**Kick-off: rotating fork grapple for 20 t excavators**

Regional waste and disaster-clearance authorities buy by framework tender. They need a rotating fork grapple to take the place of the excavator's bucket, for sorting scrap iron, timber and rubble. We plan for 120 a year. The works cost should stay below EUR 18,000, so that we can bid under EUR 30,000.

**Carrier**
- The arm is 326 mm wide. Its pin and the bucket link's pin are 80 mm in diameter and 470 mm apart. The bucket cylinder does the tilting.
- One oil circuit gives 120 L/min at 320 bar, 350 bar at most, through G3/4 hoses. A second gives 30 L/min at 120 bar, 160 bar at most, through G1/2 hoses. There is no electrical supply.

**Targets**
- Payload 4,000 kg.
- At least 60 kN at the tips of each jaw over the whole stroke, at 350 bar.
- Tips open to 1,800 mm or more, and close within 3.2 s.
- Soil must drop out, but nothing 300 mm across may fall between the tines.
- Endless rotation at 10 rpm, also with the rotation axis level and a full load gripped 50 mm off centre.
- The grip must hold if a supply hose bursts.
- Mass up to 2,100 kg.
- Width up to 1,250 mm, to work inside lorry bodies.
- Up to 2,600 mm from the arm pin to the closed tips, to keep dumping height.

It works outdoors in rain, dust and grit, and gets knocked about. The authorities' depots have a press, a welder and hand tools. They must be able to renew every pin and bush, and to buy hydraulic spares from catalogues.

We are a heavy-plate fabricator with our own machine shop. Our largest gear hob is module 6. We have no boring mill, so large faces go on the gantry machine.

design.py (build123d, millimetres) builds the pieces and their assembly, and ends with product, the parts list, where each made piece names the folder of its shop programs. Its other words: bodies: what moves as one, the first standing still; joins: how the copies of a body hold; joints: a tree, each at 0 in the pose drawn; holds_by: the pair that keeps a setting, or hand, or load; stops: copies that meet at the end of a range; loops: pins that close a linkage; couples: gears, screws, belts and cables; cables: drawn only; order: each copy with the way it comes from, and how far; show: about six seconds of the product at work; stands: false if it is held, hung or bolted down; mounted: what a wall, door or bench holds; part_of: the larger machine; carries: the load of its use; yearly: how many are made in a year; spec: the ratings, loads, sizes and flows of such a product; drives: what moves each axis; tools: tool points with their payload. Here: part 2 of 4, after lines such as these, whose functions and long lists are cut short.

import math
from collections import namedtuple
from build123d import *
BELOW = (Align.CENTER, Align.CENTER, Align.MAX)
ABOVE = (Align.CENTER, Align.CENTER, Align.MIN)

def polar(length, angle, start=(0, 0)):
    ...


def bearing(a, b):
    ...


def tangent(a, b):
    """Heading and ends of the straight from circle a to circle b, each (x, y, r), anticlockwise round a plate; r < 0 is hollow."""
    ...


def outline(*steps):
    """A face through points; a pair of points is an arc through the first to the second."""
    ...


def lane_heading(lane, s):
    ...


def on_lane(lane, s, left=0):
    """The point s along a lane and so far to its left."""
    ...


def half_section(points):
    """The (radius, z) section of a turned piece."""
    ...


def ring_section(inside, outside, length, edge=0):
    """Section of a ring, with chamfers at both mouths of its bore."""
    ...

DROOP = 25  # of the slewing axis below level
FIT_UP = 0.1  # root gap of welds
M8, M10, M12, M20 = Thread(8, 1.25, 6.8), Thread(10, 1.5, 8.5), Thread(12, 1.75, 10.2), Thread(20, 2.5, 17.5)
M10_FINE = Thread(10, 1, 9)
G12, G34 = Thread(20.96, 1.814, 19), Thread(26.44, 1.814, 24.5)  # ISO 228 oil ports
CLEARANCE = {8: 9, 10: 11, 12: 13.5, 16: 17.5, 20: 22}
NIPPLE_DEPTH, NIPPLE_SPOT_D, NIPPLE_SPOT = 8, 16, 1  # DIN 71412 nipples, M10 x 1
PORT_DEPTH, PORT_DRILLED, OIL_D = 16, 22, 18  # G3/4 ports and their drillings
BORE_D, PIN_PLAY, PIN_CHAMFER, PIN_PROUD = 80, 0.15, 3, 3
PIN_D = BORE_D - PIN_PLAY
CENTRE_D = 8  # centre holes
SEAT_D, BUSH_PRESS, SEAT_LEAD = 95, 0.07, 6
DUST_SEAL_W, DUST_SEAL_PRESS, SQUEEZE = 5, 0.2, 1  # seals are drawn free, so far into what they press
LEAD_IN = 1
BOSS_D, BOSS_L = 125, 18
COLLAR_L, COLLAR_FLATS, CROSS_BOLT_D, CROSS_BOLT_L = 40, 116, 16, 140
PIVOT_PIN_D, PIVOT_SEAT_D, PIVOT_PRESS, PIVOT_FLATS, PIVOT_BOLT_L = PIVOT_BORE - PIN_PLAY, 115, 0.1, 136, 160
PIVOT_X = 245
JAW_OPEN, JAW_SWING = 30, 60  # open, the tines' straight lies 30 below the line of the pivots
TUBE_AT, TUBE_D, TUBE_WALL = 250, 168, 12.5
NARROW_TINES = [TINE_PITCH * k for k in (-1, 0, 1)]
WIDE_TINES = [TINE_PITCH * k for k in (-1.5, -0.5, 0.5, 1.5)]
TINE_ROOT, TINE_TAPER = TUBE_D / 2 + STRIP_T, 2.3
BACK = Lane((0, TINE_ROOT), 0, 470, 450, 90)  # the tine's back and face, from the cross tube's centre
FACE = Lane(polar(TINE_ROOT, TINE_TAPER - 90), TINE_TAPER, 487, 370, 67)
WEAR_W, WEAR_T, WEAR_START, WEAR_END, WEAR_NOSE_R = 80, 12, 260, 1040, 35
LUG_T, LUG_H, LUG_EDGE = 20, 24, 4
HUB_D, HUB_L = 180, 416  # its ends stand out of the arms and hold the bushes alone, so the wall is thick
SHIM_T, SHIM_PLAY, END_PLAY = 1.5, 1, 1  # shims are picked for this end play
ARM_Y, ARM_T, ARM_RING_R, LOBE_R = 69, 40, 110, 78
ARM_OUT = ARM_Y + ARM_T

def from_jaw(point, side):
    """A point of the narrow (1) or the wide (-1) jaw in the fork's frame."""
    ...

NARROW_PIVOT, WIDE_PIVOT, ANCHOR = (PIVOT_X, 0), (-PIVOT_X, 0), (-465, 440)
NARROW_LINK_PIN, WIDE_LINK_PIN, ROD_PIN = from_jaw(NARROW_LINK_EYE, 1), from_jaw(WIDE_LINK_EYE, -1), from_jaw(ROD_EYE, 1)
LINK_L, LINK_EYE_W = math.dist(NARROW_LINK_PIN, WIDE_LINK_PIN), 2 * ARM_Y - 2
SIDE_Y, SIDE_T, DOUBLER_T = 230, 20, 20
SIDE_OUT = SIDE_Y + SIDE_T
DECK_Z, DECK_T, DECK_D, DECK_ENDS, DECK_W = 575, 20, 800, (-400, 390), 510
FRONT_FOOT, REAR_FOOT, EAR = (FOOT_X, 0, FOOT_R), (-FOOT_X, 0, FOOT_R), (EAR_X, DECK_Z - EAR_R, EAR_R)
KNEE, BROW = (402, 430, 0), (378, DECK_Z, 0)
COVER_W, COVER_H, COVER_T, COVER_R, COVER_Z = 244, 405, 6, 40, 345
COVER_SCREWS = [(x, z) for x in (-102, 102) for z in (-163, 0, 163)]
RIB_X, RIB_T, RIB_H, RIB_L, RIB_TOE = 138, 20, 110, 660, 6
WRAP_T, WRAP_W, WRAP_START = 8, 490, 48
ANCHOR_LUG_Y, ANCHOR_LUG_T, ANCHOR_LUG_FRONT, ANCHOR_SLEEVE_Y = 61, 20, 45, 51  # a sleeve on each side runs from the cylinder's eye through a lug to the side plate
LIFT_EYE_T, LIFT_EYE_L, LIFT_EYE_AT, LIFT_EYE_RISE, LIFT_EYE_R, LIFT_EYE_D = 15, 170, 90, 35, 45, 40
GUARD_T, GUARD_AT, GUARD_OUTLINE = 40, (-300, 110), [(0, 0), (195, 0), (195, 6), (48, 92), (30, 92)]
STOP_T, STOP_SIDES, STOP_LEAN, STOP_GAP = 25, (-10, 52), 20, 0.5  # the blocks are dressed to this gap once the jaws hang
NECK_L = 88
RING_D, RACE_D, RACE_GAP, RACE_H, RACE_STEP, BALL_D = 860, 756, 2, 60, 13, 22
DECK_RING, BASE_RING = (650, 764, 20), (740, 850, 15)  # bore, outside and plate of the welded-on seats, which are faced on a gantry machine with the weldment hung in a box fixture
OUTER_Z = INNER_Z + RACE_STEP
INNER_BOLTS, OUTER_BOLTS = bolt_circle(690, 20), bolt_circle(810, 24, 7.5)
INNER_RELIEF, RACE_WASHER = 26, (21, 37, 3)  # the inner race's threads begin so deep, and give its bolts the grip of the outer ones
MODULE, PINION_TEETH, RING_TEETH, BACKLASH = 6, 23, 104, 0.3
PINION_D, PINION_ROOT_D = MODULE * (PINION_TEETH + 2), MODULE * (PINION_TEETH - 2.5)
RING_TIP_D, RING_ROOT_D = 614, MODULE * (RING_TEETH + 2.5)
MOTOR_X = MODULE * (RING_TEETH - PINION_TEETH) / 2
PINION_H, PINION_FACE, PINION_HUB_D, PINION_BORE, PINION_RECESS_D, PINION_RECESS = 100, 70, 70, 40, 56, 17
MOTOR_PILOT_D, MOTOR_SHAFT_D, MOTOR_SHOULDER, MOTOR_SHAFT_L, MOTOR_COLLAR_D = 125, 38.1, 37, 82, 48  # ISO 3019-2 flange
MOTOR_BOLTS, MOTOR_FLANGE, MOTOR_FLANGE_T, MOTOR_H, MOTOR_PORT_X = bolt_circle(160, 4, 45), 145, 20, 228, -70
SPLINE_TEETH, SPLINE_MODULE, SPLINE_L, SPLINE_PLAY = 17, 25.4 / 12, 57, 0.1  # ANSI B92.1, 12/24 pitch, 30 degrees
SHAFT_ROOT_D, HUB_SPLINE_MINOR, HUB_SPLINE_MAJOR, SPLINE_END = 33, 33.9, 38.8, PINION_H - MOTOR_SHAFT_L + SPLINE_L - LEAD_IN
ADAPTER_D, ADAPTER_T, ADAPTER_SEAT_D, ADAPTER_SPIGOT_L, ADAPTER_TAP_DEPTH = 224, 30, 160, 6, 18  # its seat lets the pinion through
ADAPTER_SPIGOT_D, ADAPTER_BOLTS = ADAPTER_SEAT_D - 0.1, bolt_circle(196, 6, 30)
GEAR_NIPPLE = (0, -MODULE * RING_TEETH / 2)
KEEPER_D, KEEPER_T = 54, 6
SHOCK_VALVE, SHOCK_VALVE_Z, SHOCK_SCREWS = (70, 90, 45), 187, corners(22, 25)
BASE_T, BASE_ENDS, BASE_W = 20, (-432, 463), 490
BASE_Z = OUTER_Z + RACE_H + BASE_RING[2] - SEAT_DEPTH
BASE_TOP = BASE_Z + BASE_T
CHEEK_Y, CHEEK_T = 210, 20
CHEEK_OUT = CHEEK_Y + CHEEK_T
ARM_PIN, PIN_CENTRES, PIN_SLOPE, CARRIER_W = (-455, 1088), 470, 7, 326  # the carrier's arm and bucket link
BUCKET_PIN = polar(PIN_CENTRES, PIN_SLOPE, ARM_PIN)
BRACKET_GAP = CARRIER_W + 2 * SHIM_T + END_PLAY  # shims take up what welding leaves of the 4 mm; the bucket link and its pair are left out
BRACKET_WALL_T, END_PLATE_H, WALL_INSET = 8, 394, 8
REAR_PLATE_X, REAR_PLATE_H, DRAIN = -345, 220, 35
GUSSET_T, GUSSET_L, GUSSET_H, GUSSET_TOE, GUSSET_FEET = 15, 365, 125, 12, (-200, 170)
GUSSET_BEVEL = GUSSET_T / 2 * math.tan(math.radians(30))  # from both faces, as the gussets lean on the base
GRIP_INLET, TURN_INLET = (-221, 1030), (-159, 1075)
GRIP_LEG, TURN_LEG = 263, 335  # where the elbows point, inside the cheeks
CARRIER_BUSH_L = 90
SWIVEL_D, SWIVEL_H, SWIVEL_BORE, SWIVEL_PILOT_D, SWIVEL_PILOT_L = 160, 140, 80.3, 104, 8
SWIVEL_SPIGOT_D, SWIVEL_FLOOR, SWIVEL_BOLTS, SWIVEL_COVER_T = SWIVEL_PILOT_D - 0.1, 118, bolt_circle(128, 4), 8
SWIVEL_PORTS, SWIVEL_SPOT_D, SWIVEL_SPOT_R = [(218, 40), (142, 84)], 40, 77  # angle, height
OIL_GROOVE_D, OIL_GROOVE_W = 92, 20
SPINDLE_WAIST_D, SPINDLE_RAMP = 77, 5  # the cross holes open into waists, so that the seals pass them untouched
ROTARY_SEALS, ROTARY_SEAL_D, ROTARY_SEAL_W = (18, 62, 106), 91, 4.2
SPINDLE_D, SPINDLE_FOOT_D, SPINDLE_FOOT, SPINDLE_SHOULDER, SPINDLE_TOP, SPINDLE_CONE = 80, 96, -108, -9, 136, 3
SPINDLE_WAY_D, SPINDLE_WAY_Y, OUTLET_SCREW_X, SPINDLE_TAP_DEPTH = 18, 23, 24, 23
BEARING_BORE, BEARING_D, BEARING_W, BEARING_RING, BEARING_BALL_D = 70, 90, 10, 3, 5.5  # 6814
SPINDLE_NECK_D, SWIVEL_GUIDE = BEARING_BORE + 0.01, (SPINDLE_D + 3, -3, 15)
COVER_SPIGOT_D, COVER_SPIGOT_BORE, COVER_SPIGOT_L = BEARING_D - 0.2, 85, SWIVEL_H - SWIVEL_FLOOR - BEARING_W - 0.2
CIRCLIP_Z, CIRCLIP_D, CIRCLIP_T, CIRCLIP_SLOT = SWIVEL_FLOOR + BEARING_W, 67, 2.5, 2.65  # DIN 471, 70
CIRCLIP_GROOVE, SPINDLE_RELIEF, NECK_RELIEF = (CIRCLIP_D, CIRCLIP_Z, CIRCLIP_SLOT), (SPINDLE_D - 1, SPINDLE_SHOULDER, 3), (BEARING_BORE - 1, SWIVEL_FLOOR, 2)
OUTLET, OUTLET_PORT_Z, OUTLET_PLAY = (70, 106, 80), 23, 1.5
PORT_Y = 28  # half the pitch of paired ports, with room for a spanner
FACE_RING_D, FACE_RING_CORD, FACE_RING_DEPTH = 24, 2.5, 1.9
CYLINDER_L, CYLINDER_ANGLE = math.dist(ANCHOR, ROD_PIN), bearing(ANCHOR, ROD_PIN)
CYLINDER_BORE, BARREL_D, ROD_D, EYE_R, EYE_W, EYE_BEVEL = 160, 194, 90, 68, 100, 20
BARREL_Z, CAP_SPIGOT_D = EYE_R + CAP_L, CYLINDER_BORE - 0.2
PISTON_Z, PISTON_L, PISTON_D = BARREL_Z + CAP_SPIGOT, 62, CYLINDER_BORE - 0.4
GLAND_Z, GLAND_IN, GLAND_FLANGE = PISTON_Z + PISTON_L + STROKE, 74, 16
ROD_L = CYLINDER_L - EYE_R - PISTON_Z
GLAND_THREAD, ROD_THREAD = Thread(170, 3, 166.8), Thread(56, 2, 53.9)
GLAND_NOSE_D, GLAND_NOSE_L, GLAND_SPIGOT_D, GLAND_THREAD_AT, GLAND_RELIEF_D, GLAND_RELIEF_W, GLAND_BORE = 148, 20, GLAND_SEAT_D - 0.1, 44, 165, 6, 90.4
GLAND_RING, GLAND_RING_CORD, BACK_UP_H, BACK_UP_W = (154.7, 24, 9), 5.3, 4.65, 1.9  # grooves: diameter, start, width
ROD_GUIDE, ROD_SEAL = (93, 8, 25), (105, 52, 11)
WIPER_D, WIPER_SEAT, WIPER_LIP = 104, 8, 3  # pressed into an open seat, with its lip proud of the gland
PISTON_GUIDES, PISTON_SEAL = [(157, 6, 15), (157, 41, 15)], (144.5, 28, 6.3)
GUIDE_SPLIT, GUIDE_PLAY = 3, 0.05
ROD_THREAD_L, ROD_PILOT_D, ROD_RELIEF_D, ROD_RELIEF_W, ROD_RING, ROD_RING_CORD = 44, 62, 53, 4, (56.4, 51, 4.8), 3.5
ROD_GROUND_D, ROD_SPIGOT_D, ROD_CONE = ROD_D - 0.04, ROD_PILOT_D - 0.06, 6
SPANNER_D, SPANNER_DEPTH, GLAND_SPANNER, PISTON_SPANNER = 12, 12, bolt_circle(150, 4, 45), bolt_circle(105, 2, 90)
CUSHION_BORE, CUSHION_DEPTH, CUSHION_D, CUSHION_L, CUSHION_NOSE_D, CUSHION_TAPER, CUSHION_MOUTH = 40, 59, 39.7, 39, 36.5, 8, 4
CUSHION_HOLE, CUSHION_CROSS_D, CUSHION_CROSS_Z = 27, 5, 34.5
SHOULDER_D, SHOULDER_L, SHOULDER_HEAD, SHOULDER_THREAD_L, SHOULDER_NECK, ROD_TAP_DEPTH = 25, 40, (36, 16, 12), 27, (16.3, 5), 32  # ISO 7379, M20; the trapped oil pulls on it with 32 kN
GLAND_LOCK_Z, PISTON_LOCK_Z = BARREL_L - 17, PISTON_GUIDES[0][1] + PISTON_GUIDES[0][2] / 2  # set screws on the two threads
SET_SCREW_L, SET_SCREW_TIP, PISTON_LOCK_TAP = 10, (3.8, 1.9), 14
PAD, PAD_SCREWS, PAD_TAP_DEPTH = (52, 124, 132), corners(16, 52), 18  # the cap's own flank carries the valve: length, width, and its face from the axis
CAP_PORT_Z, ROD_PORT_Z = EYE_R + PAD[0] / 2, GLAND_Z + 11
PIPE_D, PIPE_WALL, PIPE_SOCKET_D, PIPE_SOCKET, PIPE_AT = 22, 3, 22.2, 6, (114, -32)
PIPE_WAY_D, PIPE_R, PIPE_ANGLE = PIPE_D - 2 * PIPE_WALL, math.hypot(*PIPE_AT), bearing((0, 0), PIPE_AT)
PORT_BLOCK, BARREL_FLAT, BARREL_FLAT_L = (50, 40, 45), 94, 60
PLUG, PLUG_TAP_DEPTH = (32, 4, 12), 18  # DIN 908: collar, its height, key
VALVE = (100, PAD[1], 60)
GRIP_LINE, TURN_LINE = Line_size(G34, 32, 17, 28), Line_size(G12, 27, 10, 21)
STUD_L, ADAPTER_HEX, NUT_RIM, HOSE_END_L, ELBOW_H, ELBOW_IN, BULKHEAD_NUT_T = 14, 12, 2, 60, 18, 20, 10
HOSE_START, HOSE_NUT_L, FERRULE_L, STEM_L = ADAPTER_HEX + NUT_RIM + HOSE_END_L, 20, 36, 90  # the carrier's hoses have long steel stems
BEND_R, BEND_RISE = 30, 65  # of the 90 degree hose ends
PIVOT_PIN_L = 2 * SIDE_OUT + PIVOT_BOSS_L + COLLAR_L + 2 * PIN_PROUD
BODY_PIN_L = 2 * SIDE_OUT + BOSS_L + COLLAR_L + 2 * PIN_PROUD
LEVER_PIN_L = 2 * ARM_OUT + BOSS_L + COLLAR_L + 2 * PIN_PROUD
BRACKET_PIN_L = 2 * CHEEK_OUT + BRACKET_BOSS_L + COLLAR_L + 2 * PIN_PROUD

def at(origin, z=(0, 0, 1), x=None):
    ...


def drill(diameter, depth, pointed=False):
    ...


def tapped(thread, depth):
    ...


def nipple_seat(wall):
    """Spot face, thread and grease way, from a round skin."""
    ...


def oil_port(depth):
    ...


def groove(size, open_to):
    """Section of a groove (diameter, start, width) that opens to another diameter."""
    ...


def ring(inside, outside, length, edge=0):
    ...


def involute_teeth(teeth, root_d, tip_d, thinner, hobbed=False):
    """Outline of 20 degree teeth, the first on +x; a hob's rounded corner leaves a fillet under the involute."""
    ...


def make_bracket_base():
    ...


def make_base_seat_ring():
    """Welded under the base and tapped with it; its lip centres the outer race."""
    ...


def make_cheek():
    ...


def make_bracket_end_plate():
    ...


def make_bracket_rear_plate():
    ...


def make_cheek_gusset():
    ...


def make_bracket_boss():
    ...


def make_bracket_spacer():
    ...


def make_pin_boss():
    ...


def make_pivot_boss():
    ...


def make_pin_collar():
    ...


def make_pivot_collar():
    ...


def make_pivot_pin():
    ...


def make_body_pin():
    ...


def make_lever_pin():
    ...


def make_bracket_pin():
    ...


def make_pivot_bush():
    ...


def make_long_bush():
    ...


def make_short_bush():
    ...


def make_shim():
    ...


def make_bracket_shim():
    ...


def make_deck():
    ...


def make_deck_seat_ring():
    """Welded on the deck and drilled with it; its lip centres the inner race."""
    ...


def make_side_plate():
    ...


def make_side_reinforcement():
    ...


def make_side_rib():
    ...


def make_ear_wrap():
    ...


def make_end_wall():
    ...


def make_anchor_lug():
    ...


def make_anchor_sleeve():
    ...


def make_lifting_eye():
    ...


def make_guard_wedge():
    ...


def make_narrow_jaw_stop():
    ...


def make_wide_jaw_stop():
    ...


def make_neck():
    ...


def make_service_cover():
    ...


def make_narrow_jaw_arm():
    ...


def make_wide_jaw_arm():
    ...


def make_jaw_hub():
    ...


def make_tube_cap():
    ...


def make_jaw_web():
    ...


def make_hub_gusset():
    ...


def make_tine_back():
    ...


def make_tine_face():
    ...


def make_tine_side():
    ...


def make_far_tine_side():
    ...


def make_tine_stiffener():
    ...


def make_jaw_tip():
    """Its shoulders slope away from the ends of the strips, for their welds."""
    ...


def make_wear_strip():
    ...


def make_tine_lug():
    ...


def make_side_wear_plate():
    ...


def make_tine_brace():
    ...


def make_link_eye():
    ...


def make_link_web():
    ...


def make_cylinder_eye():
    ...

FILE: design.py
def make_piston_rod():
    r, pilot, thread, relief = ROD_GROUND_D / 2, ROD_SPIGOT_D / 2, ROD_THREAD.d / 2, ROD_RELIEF_D / 2
    with BuildPart() as rod:
        revolve(half_section([(0, 0), (thread - 2, 0), (thread, 2), (thread, ROD_THREAD_L - ROD_RELIEF_W), (relief, ROD_THREAD_L - ROD_RELIEF_W), (relief, ROD_THREAD_L + 1), (pilot - 0.5, ROD_THREAD_L + 1),
                              (pilot, ROD_THREAD_L + 2), (pilot, PISTON_L), (r - 2, PISTON_L), (r, PISTON_L + ROD_CONE), (r, ROD_L), (0, ROD_L)]), Axis.Z)
        revolve(groove(ROD_RING, ROD_D), Axis.Z, mode=Mode.SUBTRACT)
        with Locations(at((0, 0, 0), (0, 0, -1))):
            tapped(M20, ROD_TAP_DEPTH)
    return rod.part


def make_piston():
    rim, pilot, thread = PISTON_D / 2, ROD_PILOT_D / 2, ROD_THREAD.d / 2
    with BuildPart() as piston:
        revolve(half_section([(thread, 0), (rim - LEAD_IN, 0), (rim, LEAD_IN), (rim, PISTON_L - LEAD_IN), (rim - LEAD_IN, PISTON_L), (pilot + LEAD_IN, PISTON_L), (pilot, PISTON_L - 2 * LEAD_IN),
                              (pilot, ROD_THREAD_L), (thread, ROD_THREAD_L)]), Axis.Z)
        for size in (*PISTON_GUIDES, PISTON_SEAL):
            revolve(groove(size, BARREL_D), Axis.Z, mode=Mode.SUBTRACT)
        with Locations(at((0, 0, 0), (0, 0, -1), (1, 0, 0))):
            with Locations(*PISTON_SPANNER):
                drill(SPANNER_D, SPANNER_DEPTH)
        with Locations(at((rim, 0, PISTON_LOCK_Z), (1, 0, 0))):  # under a guide band, on the cap's side of both seals
            drill(CLEARANCE[M8.d], rim - thread - PISTON_LOCK_TAP)
            drill(M8.d, rim)
    return piston.part


def make_gland():
    r, nose, spigot, thread, relief, rim = (d / 2 for d in (GLAND_BORE, GLAND_NOSE_D, GLAND_SPIGOT_D, GLAND_THREAD.d, GLAND_RELIEF_D, BARREL_D))
    top, neck = GLAND_IN + GLAND_FLANGE, GLAND_IN - GLAND_RELIEF_W
    with BuildPart() as gland:
        revolve(half_section([(r + LEAD_IN, 0), (nose, 0), (nose, GLAND_NOSE_L), (spigot - LEAD_IN, GLAND_NOSE_L), (spigot, GLAND_NOSE_L + LEAD_IN), (spigot, GLAND_THREAD_AT), (thread - 2, GLAND_THREAD_AT),
                              (thread, GLAND_THREAD_AT + 2), (thread, neck), (relief, neck), (relief, GLAND_IN), (rim, GLAND_IN), (rim, top - LEAD_IN), (rim - LEAD_IN, top),
                              (WIPER_D / 2 + LEAD_IN, top), (WIPER_D / 2, top - LEAD_IN), (WIPER_D / 2, top - WIPER_SEAT), (r, top - WIPER_SEAT), (r, LEAD_IN)]), Axis.Z)
        revolve(groove(GLAND_RING, BARREL_D), Axis.Z, mode=Mode.SUBTRACT)
        for size in (ROD_GUIDE, ROD_SEAL):
            revolve(groove(size, ROD_D), Axis.Z, mode=Mode.SUBTRACT)
        with Locations(*[(x, y, top) for x, y in GLAND_SPANNER]):
            drill(SPANNER_D, SPANNER_DEPTH)
    return gland.part


def make_cushion_pin():
    """Floats on its shoulder screw; it seats on the screw's head to cushion, and lifts off it to pass oil by the cross hole when the stroke reverses."""
    r, hole = CUSHION_D / 2, CUSHION_HOLE / 2
    with BuildPart() as cushion:
        revolve(half_section([(hole, 0), (CUSHION_NOSE_D / 2, 0), (r, CUSHION_TAPER), (r, CUSHION_L), (hole, CUSHION_L)]), Axis.Z)
        with Locations(at((r, 0, CUSHION_CROSS_Z), (1, 0, 0))):
            drill(CUSHION_CROSS_D, CUSHION_D)
    return cushion.part


# ---------------------------------------------------------------- swivel and slewing drive
def make_swivel_housing():
    r, rim, pilot, recess = SWIVEL_BORE / 2, SWIVEL_D / 2, SWIVEL_SPIGOT_D / 2, BEARING_D / 2
    with BuildPart() as housing:
        revolve(half_section([(r + LEAD_IN, -SWIVEL_PILOT_L), (pilot - LEAD_IN, -SWIVEL_PILOT_L), (pilot, LEAD_IN - SWIVEL_PILOT_L), (pilot, 0), (rim, 0), (rim, SWIVEL_H), (recess + LEAD_IN, SWIVEL_H),
                              (recess, SWIVEL_H - LEAD_IN), (recess, SWIVEL_FLOOR), (r, SWIVEL_FLOOR), (r, LEAD_IN - SWIVEL_PILOT_L)]), Axis.Z)
        revolve(groove(SWIVEL_GUIDE, SWIVEL_BORE - 2), Axis.Z, mode=Mode.SUBTRACT)
        for z in ROTARY_SEALS:
            revolve(groove((ROTARY_SEAL_D, z - ROTARY_SEAL_W / 2, ROTARY_SEAL_W), SWIVEL_BORE - 2), Axis.Z, mode=Mode.SUBTRACT)
        for angle, z in SWIVEL_PORTS:
            revolve(groove((OIL_GROOVE_D, z - OIL_GROOVE_W / 2, OIL_GROOVE_W), SWIVEL_BORE - 2), Axis.Z, mode=Mode.SUBTRACT)
            with Locations(at((*polar(SWIVEL_SPOT_R, angle), z), (*polar(1, angle), 0))):
                Cylinder(SWIVEL_SPOT_D / 2, rim, align=ABOVE, mode=Mode.SUBTRACT)
                oil_port(r + 5)
        with Locations(*[(x, y, SWIVEL_H) for x, y in SWIVEL_BOLTS]):
            drill(CLEARANCE[M12.d], SWIVEL_H)
    return housing.part


def spindle_waist(z):
    """Diameters and heights of the waist round a cross hole, from the top down."""
    half = OIL_GROOVE_W / 2
    return [(SPINDLE_D, z + half + SPINDLE_RAMP), (SPINDLE_WAIST_D, z + half), (SPINDLE_WAIST_D, z - half), (SPINDLE_D, z - half - SPINDLE_RAMP)]


def make_swivel_spindle():
    r, foot, neck = SPINDLE_D / 2, SPINDLE_FOOT_D / 2, SPINDLE_NECK_D / 2
    with BuildPart() as spindle:
        revolve(half_section([(0, SPINDLE_FOOT), (foot - LEAD_IN, SPINDLE_FOOT), (foot, SPINDLE_FOOT + LEAD_IN), (foot, SPINDLE_SHOULDER), (r, SPINDLE_SHOULDER), (r, SWIVEL_FLOOR - SPINDLE_CONE), (r - LEAD_IN, SWIVEL_FLOOR),
                              (neck, SWIVEL_FLOOR), (neck, SPINDLE_TOP - LEAD_IN), (neck - LEAD_IN, SPINDLE_TOP), (CENTRE_D / 2, SPINDLE_TOP), (0, SPINDLE_TOP - CENTRE_D / 2)]), Axis.Z)
        for size in (CIRCLIP_GROOVE, SPINDLE_RELIEF, NECK_RELIEF):
            revolve(groove(size, SWIVEL_D), Axis.Z, mode=Mode.SUBTRACT)
        for side, (_, z) in zip((-1, 1), SWIVEL_PORTS):
            revolve(half_section([(d / 2, height) for d, height in spindle_waist(z)]), Axis.Z, mode=Mode.SUBTRACT)
            with Locations(at((0, side * SPINDLE_WAY_Y, SPINDLE_FOOT), (0, 0, -1))):
                drill(SPINDLE_WAY_D, z + OIL_GROOVE_W / 2 - SPINDLE_FOOT, pointed=True)
            with Locations(at((0, side * SWIVEL_BORE / 2, z), (0, side, 0))):
                drill(OIL_D, SWIVEL_BORE / 2 - SPINDLE_WAY_Y)
            with Locations(at((side * OUTLET_SCREW_X, 0, SPINDLE_FOOT), (0, 0, -1))):
                tapped(M10, SPINDLE_TAP_DEPTH)
    return spindle.part


def make_swivel_cover():
    with BuildPart() as cover:
        with BuildSketch():
            Circle(SWIVEL_D / 2)
            with Locations(*SWIVEL_BOLTS):
                Circle(CLEARANCE[M12.d] / 2, mode=Mode.SUBTRACT)
        extrude(amount=SWIVEL_COVER_T)
        with BuildSketch():  # keeps the bearing's outer ring down
            Circle(COVER_SPIGOT_D / 2)
            Circle(COVER_SPIGOT_BORE / 2, mode=Mode.SUBTRACT)
        extrude(amount=-COVER_SPIGOT_L)
    return cover.part


def make_outlet_block():
    length, _, high = OUTLET
    with BuildPart() as block:
        Box(*OUTLET, align=ABOVE)
        for side in (-1, 1):
            with Locations((0, side * SPINDLE_WAY_Y, high)):
                drill(FACE_RING_D, FACE_RING_DEPTH)
                drill(SPINDLE_WAY_D, high - OUTLET_PORT_Z + SPINDLE_WAY_D / 2)
            with Locations(at((length / 2, side * PORT_Y, OUTLET_PORT_Z), (1, 0, 0))):
                oil_port(length / 2)
            with Locations((side * OUTLET_SCREW_X, 0, high)):
                drill(CLEARANCE[M10.d], high)
    return block.part


def make_motor_adapter():
    """Carries the motor, so that it lifts out with its pinion."""
    r, spigot, rim, foot = MOTOR_PILOT_D / 2, ADAPTER_SPIGOT_D / 2, ADAPTER_D / 2, -ADAPTER_SPIGOT_L
    with BuildPart() as carrier:
        revolve(half_section([(r, foot), (spigot - LEAD_IN, foot), (spigot, foot + LEAD_IN), (spigot, 0), (rim, 0), (rim, ADAPTER_T), (r + LEAD_IN, ADAPTER_T), (r, ADAPTER_T - LEAD_IN)]), Axis.Z)
        with Locations((0, 0, ADAPTER_T)):
            with Locations(*MOTOR_BOLTS):
                tapped(M12, ADAPTER_TAP_DEPTH)
            with Locations(*ADAPTER_BOLTS):
                drill(CLEARANCE[M12.d], ADAPTER_T)
    return carrier.part


def spline_corners(root_d, tip_d, play):
    """Corners of the shaft's teeth, or with play of the gaps that take them; each involute flank is two chords, and the root radii are left off"""
    alpha, pitch_r = math.radians(30), SPLINE_MODULE * SPLINE_TEETH / 2
    half = (SPLINE_MODULE * math.pi / 2 + play) / 2 / pitch_r + math.tan(alpha) - alpha
    pressures = [(r, math.acos(pitch_r * math.cos(alpha) / r)) for r in (root_d / 2, pitch_r, tip_d / 2)]
    flank = [(r, math.degrees(half - math.tan(pressure) + pressure)) for r, pressure in pressures]
    return [polar(r, 360 * k / SPLINE_TEETH + side * a) for k in range(SPLINE_TEETH) for side in (-1, 1) for r, a in flank[::-side]]


def make_pinion():
    r, recess = PINION_BORE / 2, PINION_RECESS_D / 2
    with BuildPart() as pinion:
        extrude(involute_teeth(PINION_TEETH, PINION_ROOT_D, PINION_D, BACKLASH, hobbed=True), PINION_FACE, dir=(0, 0, 1))
        Cylinder(PINION_HUB_D / 2, PINION_H, align=ABOVE)
        revolve(half_section([(0, SPLINE_END), (r, SPLINE_END), (r, PINION_H - LEAD_IN), (r + LEAD_IN, PINION_H), (0, PINION_H)]), Axis.Z, mode=Mode.SUBTRACT)
        Cylinder(recess, PINION_RECESS, align=ABOVE, mode=Mode.SUBTRACT)
        extrude(outline(*spline_corners(HUB_SPLINE_MINOR, HUB_SPLINE_MAJOR, SPLINE_PLAY)), PINION_H, mode=Mode.SUBTRACT)
    return pinion.part


def make_pinion_keeper():
    return ring(CLEARANCE[M12.d], KEEPER_D, KEEPER_T)


# ---------------------------------------------------------------- bought units
def make_ring_inner_race():
    with BuildPart() as race:
        Cylinder((RACE_D - RACE_GAP) / 2, RACE_H, align=ABOVE)
        with Locations((0, 0, (RACE_H + RACE_STEP) / 2)):  # the row of balls
            Torus(RACE_D / 2, BALL_D / 2)
        extrude(involute_teeth(RING_TEETH, RING_TIP_D, RING_ROOT_D, -BACKLASH), RACE_H, dir=(0, 0, 1), mode=Mode.SUBTRACT)
        with Locations(*[(x, y, RACE_H) for x, y in INNER_BOLTS]):
            drill(M20.d, RACE_H)
        with Locations(*[(x, y, INNER_RELIEF) for x, y in INNER_BOLTS]):
            drill(CLEARANCE[M20.d], INNER_RELIEF)
    return race.part


def make_ring_outer_race():
    with BuildPart() as race:
        revolve(ring_section(RACE_D + RACE_GAP, RING_D, RACE_H, LEAD_IN / 2), Axis.Z)
        with Locations((0, 0, (RACE_H - RACE_STEP) / 2)):
            Torus(RACE_D / 2, BALL_D / 2 + 0.2, mode=Mode.SUBTRACT)
        with Locations(*[(x, y, RACE_H) for x, y in OUTER_BOLTS]):
            drill(CLEARANCE[M20.d], RACE_H)
        with Locations(at(*RING_NIPPLE)):
            nipple_seat((RING_D - RACE_D) / 2)
    return race.part


def make_bearing_inner_ring():
    with BuildPart() as race:
        revolve(ring_section(BEARING_BORE, BEARING_BORE + 2 * BEARING_RING, BEARING_W, LEAD_IN / 2), Axis.Z)
        with Locations((0, 0, BEARING_W / 2)):  # the row of balls
            Torus((BEARING_BORE + BEARING_D) / 4, BEARING_BALL_D / 2)
    return race.part


def make_bearing_outer_ring():
    with BuildPart() as race:
        revolve(ring_section(BEARING_D - 2 * BEARING_RING, BEARING_D, BEARING_W), Axis.Z)
        chamfer(race.edges().filter_by(GeomType.CIRCLE).group_by(SortBy.RADIUS)[-1], LEAD_IN / 2)
        with Locations((0, 0, BEARING_W / 2)):
            Torus((BEARING_BORE + BEARING_D) / 4, BEARING_BALL_D / 2 + 0.05, mode=Mode.SUBTRACT)
    return race.part


def make_ring_seal():
    r = (RACE_D - RACE_GAP) / 2
    with BuildPart() as seal:
        revolve(half_section([(r, -7), (r + 4, -7), (r + 4, -4), (r + 8, 0), (r + 8, SQUEEZE), (r + 6, SQUEEZE), (r, -3)]), Axis.Z)
    return seal.part


def make_v_ring():
    r, top = TUBE_D / 2, BASE_Z - DECK_Z - DECK_T - NECK_L + SQUEEZE
    with BuildPart() as seal:
        revolve(half_section([(r - 2 * SQUEEZE, -12), (r + 9, -12), (r + 9, -2), (r + 5, 1), (r + 15, top - 3), (r + 13, top), (r + 10, top), (r - 2 * SQUEEZE, 1)]), Axis.Z)
    return seal.part


def make_motor_case():
    r = MOTOR_PILOT_D / 2 - 0.03
    with BuildPart() as case:
        with BuildSketch():
            RectangleRounded(MOTOR_FLANGE, MOTOR_FLANGE, 14)
            with Locations(*MOTOR_BOLTS):
                Circle(CLEARANCE[M12.d] / 2, mode=Mode.SUBTRACT)
        extrude(amount=MOTOR_FLANGE_T)
        revolve(half_section([(0, -33), (42, -33), (48, -8), (r - 1, -8), (r, -7), (r, 85), (67, 88), (67, 145), (r, 148), (r, MOTOR_H - 4), (r - 4, MOTOR_H), (0, MOTOR_H)]), Axis.Z)
        with Locations(SHOCK_FACE):  # port face
            Box(*SHOCK_VALVE[:2], 30, align=BELOW)
            with Locations(*SHOCK_SCREWS):
                drill(M10.d, 18)
            with Locations((0, -16), (0, 16)):
                drill(TURN_LINE.bore, 25)
        with Locations((0, 0, 40)):
            drill(MOTOR_COLLAR_D + 0.1, 80)
    return case.part


def make_motor_shaft():
    r, collar, end = (PINION_BORE - SPLINE_PLAY) / 2, MOTOR_COLLAR_D / 2, -MOTOR_SHOULDER - MOTOR_SHAFT_L
    with BuildPart() as shaft:
        revolve(half_section([(0, end + SPLINE_L), (r, end + SPLINE_L), (r, -MOTOR_SHOULDER), (collar, -MOTOR_SHOULDER), (collar, 39.9), (0, 39.9)]), Axis.Z)
        extrude(Pos(0, 0, end) * outline(*spline_corners(SHAFT_ROOT_D, MOTOR_SHAFT_D, 0)), SPLINE_L)
        with Locations(at((0, 0, end), (0, 0, -1))):
            drill(M12.d, 26)
    return shaft.part


def cartridge(flats, length):
    with BuildSketch() as hexagon:
        RegularPolygon(flats / 2, 6, major_radius=False)
    return Solid.extrude(hexagon.face(), (0, 0, length))


def make_shock_valve():
    high, wide, thick = SHOCK_VALVE
    with BuildPart() as valve:
        Box(*SHOCK_VALVE, align=ABOVE)
        with Locations(*[(x, y, thick) for x, y in SHOCK_SCREWS]):
            drill(CLEARANCE[M10.d], thick)
        for side in (-1, 1):
            with Locations(at((0, side * wide / 2, thick / 2), (0, side, 0))):
                drill(G12.d, PORT_DEPTH)
                drill(TURN_LINE.bore, wide / 2 - 11)
            with Locations((0, side * 16, thick / 2)):
                drill(TURN_LINE.bore, thick / 2)
            with Locations(at((high / 2, side * 20, thick / 2), (1, 0, 0))):  # relief cartridges
                add(cartridge(24, 22))
    return valve.part


def make_holding_valve():
    length, wide, thick = VALVE
    front = length - PAD[0] / 2
    with BuildPart() as valve:
        with Locations((front, 0)):
            Box(*VALVE, align=(Align.MAX, Align.CENTER, Align.MIN))
        with Locations(*[(x, y, thick) for x, y in PAD_SCREWS]):
            drill(CLEARANCE[M10.d], thick)
        for side, outlet in ((-1, 0), (1, -PIPE_AT[1])):
            with Locations(at((front, side * PORT_Y, thick / 2), (1, 0, 0))):
                drill(G34.d, PORT_DEPTH)
                drill(GRIP_LINE.bore, front + 5)
            with Locations((0, outlet, thick / 2 + OIL_D / 2 + 2)):
                drill(OIL_D, thick)
            with Locations(at((40, side * wide / 2, thick / 2), (0, side, 0))):  # counterbalance cartridges
                add(cartridge(32, 20))
        with Locations(at((0, 0, thick / 2), (0, 1, 0))):
            drill(PIPE_WAY_D, PORT_Y)
    return valve.part


def adapter(line):
    with BuildPart() as fitting:
        add(cartridge(line.flats, ADAPTER_HEX))
        with Locations((0, 0, -STUD_L)):
            Cylinder(line.thread.d / 2, 2 * STUD_L + ADAPTER_HEX, align=ABOVE)
        Cylinder(line.bore / 2, HOSE_START, mode=Mode.SUBTRACT)
    return fitting.part


def ferrule(line):
    r = line.hose / 2
    with BuildPart() as sleeve:
        revolve(half_section([(line.bore / 2, 0), (r + 3, 0), (r + 3.5, 2), (r + 3.5, FERRULE_L - 2), (r + 2, FERRULE_L), (line.bore / 2, FERRULE_L)]), Axis.Z)
    return sleeve.part


def hose_end(line, stem=0):
    neck = HOSE_END_L + stem - FERRULE_L
    with BuildPart() as end:
        add(cartridge(line.flats, HOSE_NUT_L))
        Cylinder(line.hose / 2 - 2, neck, align=ABOVE)
        Cylinder(line.thread.d / 2, STUD_L - NUT_RIM, align=ABOVE, mode=Mode.SUBTRACT)
        Cylinder(line.bore / 2, neck, align=ABOVE, mode=Mode.SUBTRACT)
        with Locations((0, 0, neck)):
            add(ferrule(line))
    return end.part


def make_turn_hose_bend():
    """A hose end with a swept tube, which points to +x."""
    line, straight = TURN_LINE, BEND_RISE - BEND_R
    with BuildPart() as end:
        add(cartridge(line.flats, HOSE_NUT_L))
        Cylinder(line.hose / 2 - 2, straight, align=ABOVE)
        Cylinder(line.thread.d / 2, STUD_L - NUT_RIM, align=ABOVE, mode=Mode.SUBTRACT)
        Cylinder(line.bore / 2, straight, align=ABOVE, mode=Mode.SUBTRACT)
        with BuildSketch(Plane.XY.offset(straight)):
            Circle(line.hose / 2 - 2)
            Circle(line.bore / 2, mode=Mode.SUBTRACT)
        revolve(axis=Axis((BEND_R, 0, straight), (0, 1, 0)), revolution_arc=90)
        with Locations(at((BEND_R, 0, BEND_RISE), (1, 0, 0))):
            add(ferrule(line))
    return end.part


def bulkhead_elbow(line):
    """The stud goes through the cheek along z; the leg points to -x."""
    reach = CHEEK_T + BULKHEAD_NUT_T + STUD_L
    with BuildPart() as elbow:
        Box(2 * ELBOW_H, line.flats, 2 * ELBOW_IN - 3, align=BELOW)
        Cylinder(line.thread.d / 2, reach, align=ABOVE)
        with Locations(at((-ELBOW_H - STUD_L, 0, -ELBOW_IN), (-1, 0, 0))):
            Cylinder(line.thread.d / 2, STUD_L, align=BELOW)
            drill(line.bore - 1, ELBOW_H + STUD_L)
        with Locations((0, 0, reach)):
            drill(line.bore, reach + ELBOW_IN + line.bore / 2)
    return elbow.part


def bulkhead_nut(line):
    with BuildPart() as nut:
        add(cartridge(line.flats + 4, BULKHEAD_NUT_T))
        Hole(line.thread.d / 2)
    return nut.part


def make_grip_adapter():
    return adapter(GRIP_LINE)


def make_turn_adapter():
    return adapter(TURN_LINE)


def make_grip_hose_end():
    return hose_end(GRIP_LINE)


def make_turn_hose_end():
    return hose_end(TURN_LINE)


def make_grip_supply_hose_end():
    return hose_end(GRIP_LINE, STEM_L)


def make_turn_supply_hose_end():
    return hose_end(TURN_LINE, STEM_L)


def make_port_plug():
    collar, high, key = PLUG
    with BuildPart() as plug:
        Cylinder(collar / 2, high, align=ABOVE)
        Cylinder(G34.d / 2, STUD_L, align=BELOW)
        with Locations((0, 0, high - 9)):
            add(cartridge(key, 9), mode=Mode.SUBTRACT)
    return plug.part


def make_grip_elbow():
    return bulkhead_elbow(GRIP_LINE)


def make_turn_elbow():
    return bulkhead_elbow(TURN_LINE)


def make_grip_elbow_nut():
    return bulkhead_nut(GRIP_LINE)


def make_turn_elbow_nut():
    return bulkhead_nut(TURN_LINE)


def make_grease_nipple():
    with BuildPart() as nipple:
        Cylinder(M10_FINE.d / 2, 5.5, align=BELOW)
        chamfer(nipple.edges().group_by(Axis.Z)[0], 0.6)
        with BuildSketch():
            RegularPolygon(5.5, 6, major_radius=False, rotation=30)
        extrude(amount=3)
        revolve(half_section([(0, 3), (3, 3), (2.45, 4.4), (2.45, 5.8), (3.25, 6.8), (3.25, 7.9), (1.6, 10.5), (0, 10.5)]), Axis.Z)
        with Locations((0, 0, 10.5)):
            Cylinder(1, 1, mode=Mode.SUBTRACT)
            with Locations((0, 0, -0.9)):
                Sphere(0.9)  # the ball that closes it
        with Locations((0, 0, 3)):
            drill(2.5, 8.5)
    return nipple.part


def make_carrier_bush():
    return ring(BORE_D, SEAT_D, CARRIER_BUSH_L, LEAD_IN)


def dust_seal_for(pin_d, seat):
    r, rim = pin_d / 2, (seat + DUST_SEAL_PRESS) / 2
    with BuildPart() as seal:
        revolve(half_section([(r + 2, 0), (rim, 0), (rim, DUST_SEAL_W), (rim - 2, DUST_SEAL_W), (rim - 3, 2), (r + 1, DUST_SEAL_W), (r - SQUEEZE, DUST_SEAL_W - 1)]), Axis.Z)
    return seal.part


def make_dust_seal():
    return dust_seal_for(PIN_D, SEAT_D)

def make_pivot_dust_seal():
    return dust_seal_for(PIVOT_PIN_D, PIVOT_SEAT_D)


def make_rod_seal():
    """A U-cup; its lips open toward the piston."""
    r, rim, high = ROD_D / 2, ROD_SEAL[0] / 2, ROD_SEAL[2] - 0.2
    with BuildPart() as seal:
        revolve(half_section([((r + rim) / 2, 4.5), (rim - 2, 0), (rim - 1, 0), (rim + SQUEEZE / 2, 2), (rim - 0.3, high), (r + 0.3, high), (r - SQUEEZE / 2, 2), (r + 1, 0), (r + 2, 0)]), Axis.Z)
    return seal.part


def make_wiper():
    r, rim, lip = ROD_D / 2, (WIPER_D + DUST_SEAL_PRESS) / 2, WIPER_SEAT + WIPER_LIP
    with BuildPart() as wiper:
        revolve(half_section([(r + 1, 0), (rim, 0), (rim, WIPER_SEAT), (r + 3, WIPER_SEAT), (r, lip), (r - SQUEEZE, lip - 1), (r + 1, WIPER_SEAT - 2)]), Axis.Z)
    return wiper.part


def guide_band(inside, outside, width):
    with BuildPart() as band:
        revolve(ring_section(inside, outside, width), Axis.Z)
        Box(outside, GUIDE_SPLIT, width, align=(Align.MIN, Align.CENTER, Align.MIN), mode=Mode.SUBTRACT)
    return band.part


def make_rod_guide_ring():
    return guide_band(ROD_D + GUIDE_PLAY, ROD_GUIDE[0], ROD_GUIDE[2] - 0.2)


def make_piston_guide_ring():
    return guide_band(PISTON_GUIDES[0][0], CYLINDER_BORE - GUIDE_PLAY, PISTON_GUIDES[0][2] - 0.2)


def make_swivel_guide_ring():
    return guide_band(SPINDLE_D + GUIDE_PLAY, SWIVEL_GUIDE[0], SWIVEL_GUIDE[2] - 0.2)


def crowned_seal(inside, outside, width):
    with BuildPart() as seal:
        revolve(ring_section(inside, outside, width), Axis.Z)
        chamfer(seal.edges().filter_by(GeomType.CIRCLE), width / 3)
    return seal.part


def make_piston_seal():
    return crowned_seal(PISTON_SEAL[0], CYLINDER_BORE + 2.4 * SQUEEZE, PISTON_SEAL[2] - 0.2)


def make_rotary_seal():
    return crowned_seal(SPINDLE_D - 2 * SQUEEZE, ROTARY_SEAL_D, ROTARY_SEAL_W - 0.2)


def o_ring(bore, cord):
    with BuildPart() as seal:
        Torus((bore + cord) / 2, cord / 2)
    return seal.part


def make_gland_o_ring():
    return o_ring(GLAND_O_RING_BORE, GLAND_RING_CORD)


def make_back_up_ring():
    return ring(GLAND_RING[0], GLAND_RING[0] + 2 * BACK_UP_H, BACK_UP_W)


def make_rod_o_ring():
    return o_ring(ROD_O_RING_BORE, ROD_RING_CORD)


def make_port_o_ring():
    return o_ring(FACE_RING_D - 2 * FACE_RING_CORD, FACE_RING_CORD)


def make_circlip():
    r, lug, back, wide, gap, hole = CIRCLIP_D / 2, 8.1, 6.6, 6, 7.7, 3
    across = (gap + wide) / 2
    with BuildPart() as clip:
        with BuildSketch() as flat:
            with Locations((0, 0.2 * back)):
                Circle(r + 0.8 * back)
            with Locations((-across, -0.6 * r), (across, -0.6 * r)):
                Rectangle(wide, r + lug, align=(Align.CENTER, Align.MAX))
            Circle(r + lug, mode=Mode.INTERSECT)
            Circle(r, mode=Mode.SUBTRACT)
            Rectangle(gap, r + 2 * lug, align=(Align.CENTER, Align.MAX), mode=Mode.SUBTRACT)
            fillet(flat.vertices(), 0.15 * back)
            with Locations(*[(side * across, -math.sqrt((r + lug - hole) ** 2 - across ** 2)) for side in (-1, 1)]):
                Circle(hole / 2, mode=Mode.SUBTRACT)  # for the pliers
        extrude(amount=CIRCLIP_T)
    return clip.part


HEXAGON = {10: (16, 6.4), 12: (18, 7.5), 16: (24, 10), 20: (30, 12.5)}  # ISO 4017: across flats, height
SOCKET = {10: (16, 8), 12: (18, 10), 20: (30, 17)}  # ISO 4762: head, key


def hex_bolt(d, length):
    with BuildPart() as bolt:
        add(cartridge(*HEXAGON[d]))
        Cylinder(d / 2, length, align=BELOW)
    return bolt.part


def cap_screw(d, length):
    head, key = SOCKET[d]
    with BuildPart() as screw:
        Cylinder(head / 2, d, align=ABOVE)
        Cylinder(d / 2, length, align=BELOW)
        with Locations((0, 0, 0.45 * d)):
            add(cartridge(key, d), mode=Mode.SUBTRACT)
    return screw.part


def make_lock_nut():
    with BuildPart() as nut:
        add(cartridge(HEXAGON[CROSS_BOLT_D][0], 14.8))
        Cylinder(11.3, 19.6, align=ABOVE)
        Hole(CROSS_BOLT_D / 2)
    return nut.part


def make_set_screw():
    """The brass tip stands on z = 0."""
    tip, out = SET_SCREW_TIP
    with BuildPart() as screw:
        revolve(half_section([(0, 0), (tip / 2, 0), (tip / 2, out), (3.25, out), (4, out + 0.75), (4, SET_SCREW_L - 0.75), (3.25, SET_SCREW_L), (0, SET_SCREW_L)]), Axis.Z)
        with Locations((0, 0, SET_SCREW_L - 3)):
            add(cartridge(4, 3), mode=Mode.SUBTRACT)
    return screw.part


def make_shoulder_screw():
    (head, high, key), (neck, wide), r = SHOULDER_HEAD, SHOULDER_NECK, SHOULDER_D / 2
    top, major = SHOULDER_L + high, M20.d / 2
    with BuildPart() as screw:
        revolve(half_section([(0, -SHOULDER_THREAD_L), (major - 1.5, -SHOULDER_THREAD_L), (major, 1.5 - SHOULDER_THREAD_L), (major, -wide), (neck / 2, -wide), (neck / 2, 0), (r - 0.4, 0), (r, 0.4),
                              (r, SHOULDER_L), (head / 2, SHOULDER_L), (head / 2, top - 1.5), (head / 2 - 1.5, top), (0, top)]), Axis.Z)
        with Locations((0, 0, top - 10)):
            add(cartridge(key, 10), mode=Mode.SUBTRACT)
    return screw.part


GLAND_O_RING_BORE, ROD_O_RING_BORE = 153, 56
SHOCK_FACE = at((MOTOR_PORT_X, 0, SHOCK_VALVE_Z), (-1, 0, 0), (0, 0, 1))
RING_NIPPLE = ((*polar(RING_D / 2, 285), (RACE_H - RACE_STEP) / 2), (*polar(1, 285), 0))


# ---------------------------------------------------------------- where the pieces stand
def across(point=(0, 0), y=0, way=-1, angle=0):
    """A piece's z along the pins, from y toward way; its x lies at angle in the jaws' plane."""
    x, z = polar(1, angle)
    return at((point[0], y, point[1]), (0, way, 0), (x, 0, z))


def both_sides(inside, thickness, point=(0, 0), angle=0):
    return [across(point, -inside, angle=angle), across(point, inside + thickness, angle=angle)]


def outward(point, y):
    return [across(point, -y), across(point, y, 1)]


def spanning(point, angle, y=0):
    """A plate that spans the pins' direction: its x at angle in the jaws' plane."""
    (x, z), (u, w) = polar(1, angle), polar(1, angle + 90)
    return at((point[0], y, point[1]), (u, 0, w), (x, 0, z))


def standing(point, angle, y, thickness):
    """A rib on a side face, centred on the line from point at angle; its y points away from the middle."""
    if y > 0:
        return spanning(polar(thickness / 2, angle - 90, point), angle, y)
    return spanning(polar(thickness / 2, angle + 90, point), angle, y) * Rot(180, 0, 0)


def up(z):
    return Pos(0, 0, z)


FLIP = Rot(180, 0, 0)
HOOK = from_jaw((TUBE_AT + BACK.lead, TINE_ROOT - BACK.radius), -1)
HEIGHT = BACK.radius - polar(math.hypot(*HOOK), bearing((0, 0), HOOK[::-1]) + DROOP)[1]
FORK = at((0, 0, HEIGHT), (0, *polar(1, DROOP)), (0, *polar(1, DROOP + 90)))
NARROW = FORK * Pos(PIVOT_X, 0, 0) * Rot(0, JAW_OPEN, 0)
WIDE = FORK * Rot(0, 0, 180) * Pos(PIVOT_X, 0, 0) * Rot(0, JAW_OPEN, 0)
JAWS = [NARROW, WIDE]
TINES = [jaw * Pos(TUBE_AT, y, 0) for jaw, ys in ((NARROW, NARROW_TINES), (WIDE, WIDE_TINES)) for y in ys]
OUTER_TINES = [(1, -1), (3, 1), (4, -1), (7, 1)]  # number, outer side
BRACED = [(1, 2), (2, 3), (4, 5), (5, 6), (6, 7)]
LINK_ANGLE = bearing(NARROW_LINK_PIN, WIDE_LINK_PIN)
LINK_EYES = [FORK * across(point, LINK_EYE_W / 2, angle=LINK_ANGLE + 90) for point in (NARROW_LINK_PIN, WIDE_LINK_PIN)]
HUBS = [jaw * across(angle=90) for jaw in JAWS]
CYLINDER = FORK * at((ANCHOR[0], 0, ANCHOR[1]), (polar(1, CYLINDER_ANGLE)[0], 0, polar(1, CYLINDER_ANGLE)[1]), (0, -1, 0))
CYLINDER_EYES = [FORK * across(ANCHOR, EYE_W / 2, angle=CYLINDER_ANGLE), FORK * across(ROD_PIN, EYE_W / 2, angle=CYLINDER_ANGLE + 180)]
BARREL = CYLINDER * Rot(0, 0, PIPE_ANGLE)
PISTON, GLAND = CYLINDER * up(PISTON_Z), CYLINDER * up(GLAND_Z)
LOCKS = [BARREL * at((GLAND_THREAD.d / 2, 0, BARREL_Z + GLAND_LOCK_Z), (1, 0, 0)), PISTON * at((ROD_THREAD.d / 2, 0, PISTON_LOCK_Z), (1, 0, 0))]
HOLDING_VALVE = CYLINDER * at((PAD[2], 0, CAP_PORT_Z), (1, 0, 0), (0, 0, 1))
PLUG_SEAT = BARREL * Pos(PIPE_R, 0, ROD_PORT_Z + PORT_BLOCK[0] / 2)
SWIVEL = FORK * up(BASE_TOP)
OUTLET_BLOCK = SWIVEL * up(SPINDLE_FOOT - OUTLET[2])
MOTOR_SEAT = SWIVEL * Pos(MOTOR_X, 0, 0)
MOTOR = MOTOR_SEAT * up(ADAPTER_T)
PINION = MOTOR * up(-MOTOR_SHOULDER - PINION_H)
SHOCK = MOTOR * SHOCK_FACE

# Pins: centre, outer face of what carries it, angle of its cross bolt
PINS = [(NARROW_PIVOT, SIDE_OUT, 90), (WIDE_PIVOT, SIDE_OUT, 90), (ANCHOR, SIDE_OUT, 90), (ROD_PIN, ARM_OUT, 0), (NARROW_LINK_PIN, ARM_OUT, 180), (WIDE_LINK_PIN, ARM_OUT, 270),
        (ARM_PIN, CHEEK_OUT, 90), (BUCKET_PIN, CHEEK_OUT, 90)]
COLLARS = [FORK * across(point, y, 1, angle) for point, y, angle in PINS]
# The mouths of all bush seats, z pointing in: hubs, cylinder eyes, link eyes
MOUTHS = [mouth for place, start, end in [(hub, -HUB_L / 2, HUB_L / 2) for hub in HUBS] + [(eye, 0, EYE_W) for eye in CYLINDER_EYES] + [(eye, 0, LINK_EYE_W) for eye in LINK_EYES]
          for mouth in (place * up(start), place * up(end) * FLIP)]
NIPPLES = ([hub * at((HUB_D / 2 - NIPPLE_SPOT, 0, 0), (1, 0, 0)) for hub in HUBS] + [eye * at((0, NIPPLE_SPOT - EYE_R, EYE_W / 2), (0, -1, 0)) for eye in CYLINDER_EYES]
           + [eye * at((BOSS_D / 2 - NIPPLE_SPOT, 0, LINK_EYE_W / 2), (1, 0, 0)) for eye in LINK_EYES]
           + [FORK * up(OUTER_Z) * at(*RING_NIPPLE) * up(-NIPPLE_SPOT), FORK * Pos(*GEAR_NIPPLE, BASE_TOP)])

# Oil ports, z pointing out: swivel, outlet block, holding valve; shock valve
GRIP_PORTS = ([SWIVEL * at((*polar(SWIVEL_SPOT_R, angle), z), (*polar(1, angle), 0), (0, 0, 1)) for angle, z in SWIVEL_PORTS]
              + [OUTLET_BLOCK * at((OUTLET[0] / 2, side * PORT_Y, OUTLET_PORT_Z), (1, 0, 0), (0, 0, 1)) for side in (-1, 1)]
              + [HOLDING_VALVE * at((VALVE[0] - PAD[0] / 2, side * PORT_Y, VALVE[2] / 2), (1, 0, 0), (0, 0, 1)) for side in (1, -1)])
TURN_PORTS = [SHOCK * at((0, side * SHOCK_VALVE[1] / 2, SHOCK_VALVE[2] / 2), (0, side, 0), (1, 0, 0)) for side in (-1, 1)]
GRIP_ELBOWS, TURN_ELBOWS = ([FORK * across(inlet, side * CHEEK_Y, side, leg + 180) for side in (-1, 1)] for inlet, leg in ((GRIP_INLET, GRIP_LEG), (TURN_INLET, TURN_LEG)))
GRIP_SUPPLIES, TURN_SUPPLIES = ([elbow * up(CHEEK_T + BULKHEAD_NUT_T + NUT_RIM) for elbow in elbows] for elbows in (GRIP_ELBOWS, TURN_ELBOWS))
GRIP_ENDS, TURN_ENDS = ([elbow * at((-ELBOW_H - NUT_RIM, 0, -ELBOW_IN), (-1, 0, 0), (0, 1, 0)) for elbow in elbows] for elbows in (GRIP_ELBOWS, TURN_ELBOWS))
GRIP_ENDS += [port * up(ADAPTER_HEX + NUT_RIM) for port in GRIP_PORTS]
TURN_BENDS = [port * up(ADAPTER_HEX + NUT_RIM) * Rot(0, 0, side * (270 - TURN_LEG)) for side, port in zip((-1, 1), TURN_PORTS)]
SHIM_Y = CARRIER_W / 2 + END_PLAY / 4


def gusset_place(foot, pin_centre, y):
    angle = bearing((foot, BASE_TOP), pin_centre)
    lift = max(GUSSET_T / 2 / abs(math.tan(math.radians(angle))) - GUSSET_BEVEL, 0) + FIT_UP
    return FORK * standing(polar(lift, angle, (foot, BASE_TOP)), angle, y, GUSSET_T)


def on_flat(flats, side=1):
    return at((side * flats / 2, 0, COLLAR_L / 2), (side, 0, 0), (0, 1, 0))


def lug_place(s):
    return spanning(on_lane(FACE, s, -WEAR_T - 2 * FIT_UP), lane_heading(FACE, s)) * at((-LUG_T / 2, 0, 0), (1, 0, 0), (0, -1, 0))


KNEE_ANGLE = tangent(FRONT_FOOT, KNEE)[0] + 180
BROW_ANGLE = bearing(BROW, KNEE)

if __name__ == "__main__":
    cheek, gusset, bracket_boss, spacer = make_cheek(), make_cheek_gusset(), make_bracket_boss(), make_bracket_spacer()
    boss, collar, body_pin, lever_pin, bracket_pin = make_pin_boss(), make_pin_collar(), make_body_pin(), make_lever_pin(), make_bracket_pin()
    pivot_boss, pivot_collar, pivot_pin, pivot_bush, pivot_seal = make_pivot_boss(), make_pivot_collar(), make_pivot_pin(), make_pivot_bush(), make_pivot_dust_seal()
    long_bush, short_bush, dust_seal, shim, nipple = make_long_bush(), make_short_bush(), make_dust_seal(), make_shim(), make_grease_nipple()
    side_plate, doubler, rib, anchor_lug, lifting_eye = make_side_plate(), make_side_reinforcement(), make_side_rib(), make_anchor_lug(), make_lifting_eye()
    narrow_stop, wide_stop, cover = make_narrow_jaw_stop(), make_wide_jaw_stop(), make_service_cover()
    narrow_arm, wide_arm, hub, tube_cap, web, hub_gusset = make_narrow_jaw_arm(), make_wide_jaw_arm(), make_jaw_hub(), make_tube_cap(), make_jaw_web(), make_hub_gusset()
    tine_back, tine_face, tine_side, far_side, tine_tip = make_tine_back(), make_tine_face(), make_tine_side(), make_far_tine_side(), make_jaw_tip()
    wear_strip, lug, side_wear, brace = make_wear_strip(), make_tine_lug(), make_side_wear_plate(), make_tine_brace()
    link_eye, link_web, cylinder_eye, stiffener, sleeve = make_link_eye(), make_link_web(), make_cylinder_eye(), make_tine_stiffener(), make_anchor_sleeve()
    piston_guide, rotary_seal, port_ring, bracket_shim, carrier_bush = make_piston_guide_ring(), make_rotary_seal(), make_port_o_ring(), make_bracket_shim(), make_carrier_bush()
    grip_adapter, grip_end, grip_elbow, grip_nut = make_grip_adapter(), make_grip_hose_end(), make_grip_elbow(), make_grip_elbow_nut()
    turn_adapter, turn_end, turn_elbow, turn_nut = make_turn_adapter(), make_turn_hose_end(), make_turn_elbow(), make_turn_elbow_nut()
    grip_supply, turn_supply, turn_bend = make_grip_supply_hose_end(), make_turn_supply_hose_end(), make_turn_hose_bend()
    cross_bolt, pivot_bolt, lock_nut, outer_bolt, inner_bolt = hex_bolt(CROSS_BOLT_D, CROSS_BOLT_L), hex_bolt(CROSS_BOLT_D, PIVOT_BOLT_L), make_lock_nut(), hex_bolt(20, 90), cap_screw(20, 90)
    cover_screw, motor_screw, adapter_screw, swivel_screw = hex_bolt(10, 25), cap_screw(12, 35), cap_screw(12, 50), cap_screw(12, 160)
    outlet_screw, shock_screw, valve_screw, set_screw, washer = cap_screw(10, 100), cap_screw(10, 60), hex_bolt(10, 75), make_set_screw(), ring(*RACE_WASHER)
    assembly = Compound(children=[
        *[FORK * place * carrier_bush for place in outward(ARM_PIN, CARRIER_W / 2 - CARRIER_BUSH_L)],  # Carrier arm bush
        FORK * up(BASE_Z) * make_bracket_base(),  # Bracket base-1
        FORK * up(BASE_Z - BASE_RING[2]) * make_base_seat_ring(),  # Base seat ring-1
        *[FORK * place * cheek for place in both_sides(CHEEK_Y, CHEEK_T)],  # Cheek
        FORK * spanning((BASE_ENDS[1] - WALL_INSET, BASE_TOP), 90) * make_bracket_end_plate(),  # Bracket end plate-1
        FORK * spanning((REAR_PLATE_X, BASE_TOP), 90) * make_bracket_rear_plate(),  # Bracket rear plate-1
        *[gusset_place(foot, centre, y) * gusset for y in (-CHEEK_OUT, CHEEK_OUT) for foot, centre in zip(GUSSET_FEET, (ARM_PIN, BUCKET_PIN))],  # Cheek gusset
        *[FORK * across(centre, -CHEEK_OUT) * bracket_boss for centre in (ARM_PIN, BUCKET_PIN)],  # Bracket boss
        *[FORK * place * spacer for centre in (ARM_PIN, BUCKET_PIN) for place in outward(centre, BRACKET_GAP / 2)],  # Bracket spacer
        *[FORK * place * bracket_shim for place in outward(ARM_PIN, SHIM_Y)],  # Bracket shim
        FORK * up(DECK_Z) * make_deck(),  # Deck-1
        FORK * up(DECK_Z + DECK_T) * make_deck_seat_ring(),  # Deck seat ring-1
        FORK * up(DECK_Z + DECK_T) * make_neck(),  # Neck-1
        *[FORK * place * side_plate for place in both_sides(SIDE_Y, SIDE_T)],  # Side plate
        *[FORK * place * doubler for place in both_sides(SIDE_Y - DOUBLER_T, DOUBLER_T)],  # Side reinforcement
        *[FORK * standing((side * (RIB_X + RIB_T / 2), DECK_Z), 270, y, RIB_T) * rib for y in (-SIDE_OUT, SIDE_OUT) for side in (-1, 1)],  # Side rib
        FORK * across() * make_ear_wrap(),  # Ear wrap-1
        FORK * spanning(polar(FIT_UP - WRAP_T / math.tan(math.radians(BROW_ANGLE)), BROW_ANGLE, BROW), BROW_ANGLE) * make_end_wall(),  # End wall-1
        *[FORK * place * anchor_lug for place in both_sides(ANCHOR_LUG_Y, ANCHOR_LUG_T)],  # Anchor lug
        *[FORK * place * sleeve for place in outward(ANCHOR, ANCHOR_SLEEVE_Y)],  # Anchor sleeve
        *[FORK * place * lifting_eye for place in both_sides(SIDE_Y + (SIDE_T - LIFT_EYE_T) / 2, LIFT_EYE_T, polar(LIFT_EYE_AT, KNEE_ANGLE, KNEE), KNEE_ANGLE)],  # Lifting eye
        FORK * standing((GUARD_AT[0] - GUARD_T / 2, GUARD_AT[1]), 90, -SIDE_OUT, GUARD_T) * make_guard_wedge(),  # Guard wedge-1
        *[NARROW * place * narrow_stop for place in both_sides(SIDE_Y + (SIDE_T - STOP_T) / 2, STOP_T)],  # Narrow jaw stop
        *[WIDE * place * wide_stop for place in both_sides(SIDE_Y + (SIDE_T - STOP_T) / 2, STOP_T)],  # Wide jaw stop
        *[FORK * place * cover for place in outward((0, COVER_Z), SIDE_OUT)],  # Service cover
        *[FORK * place * Pos(x, z, COVER_T) * cover_screw for place in outward((0, COVER_Z), SIDE_OUT) for x, z in COVER_SCREWS],  # Cover screw with thread lock
        *[FORK * across(centre, -y) * pivot_boss for centre, y, _ in PINS[:2]],  # Pivot boss
        *[FORK * across(centre, -y) * boss for centre, y, _ in PINS[2:6]],  # Pin boss
        *[FORK * place * boss for place in outward(ROD_PIN, ARM_Y - BOSS_L)],  # Pin boss
        *[place * pivot_collar for place in COLLARS[:2]],  # Pivot collar
        *[place * collar for place in COLLARS[2:]],  # Pin collar
        *[place * up(COLLAR_L + PIN_PROUD - PIVOT_PIN_L) * pivot_pin for place in COLLARS[:2]],  # Pivot pin
        COLLARS[2] * up(COLLAR_L + PIN_PROUD - BODY_PIN_L) * body_pin,  # Body pin-1
        *[place * up(COLLAR_L + PIN_PROUD - LEVER_PIN_L) * lever_pin for place in COLLARS[3:6]],  # Lever pin
        *[place * up(COLLAR_L + PIN_PROUD - BRACKET_PIN_L) * bracket_pin for place in COLLARS[6:]],  # Bracket pin
        *[place * on_flat(PIVOT_FLATS) * pivot_bolt for place in COLLARS[:2]],  # Pivot cross bolt
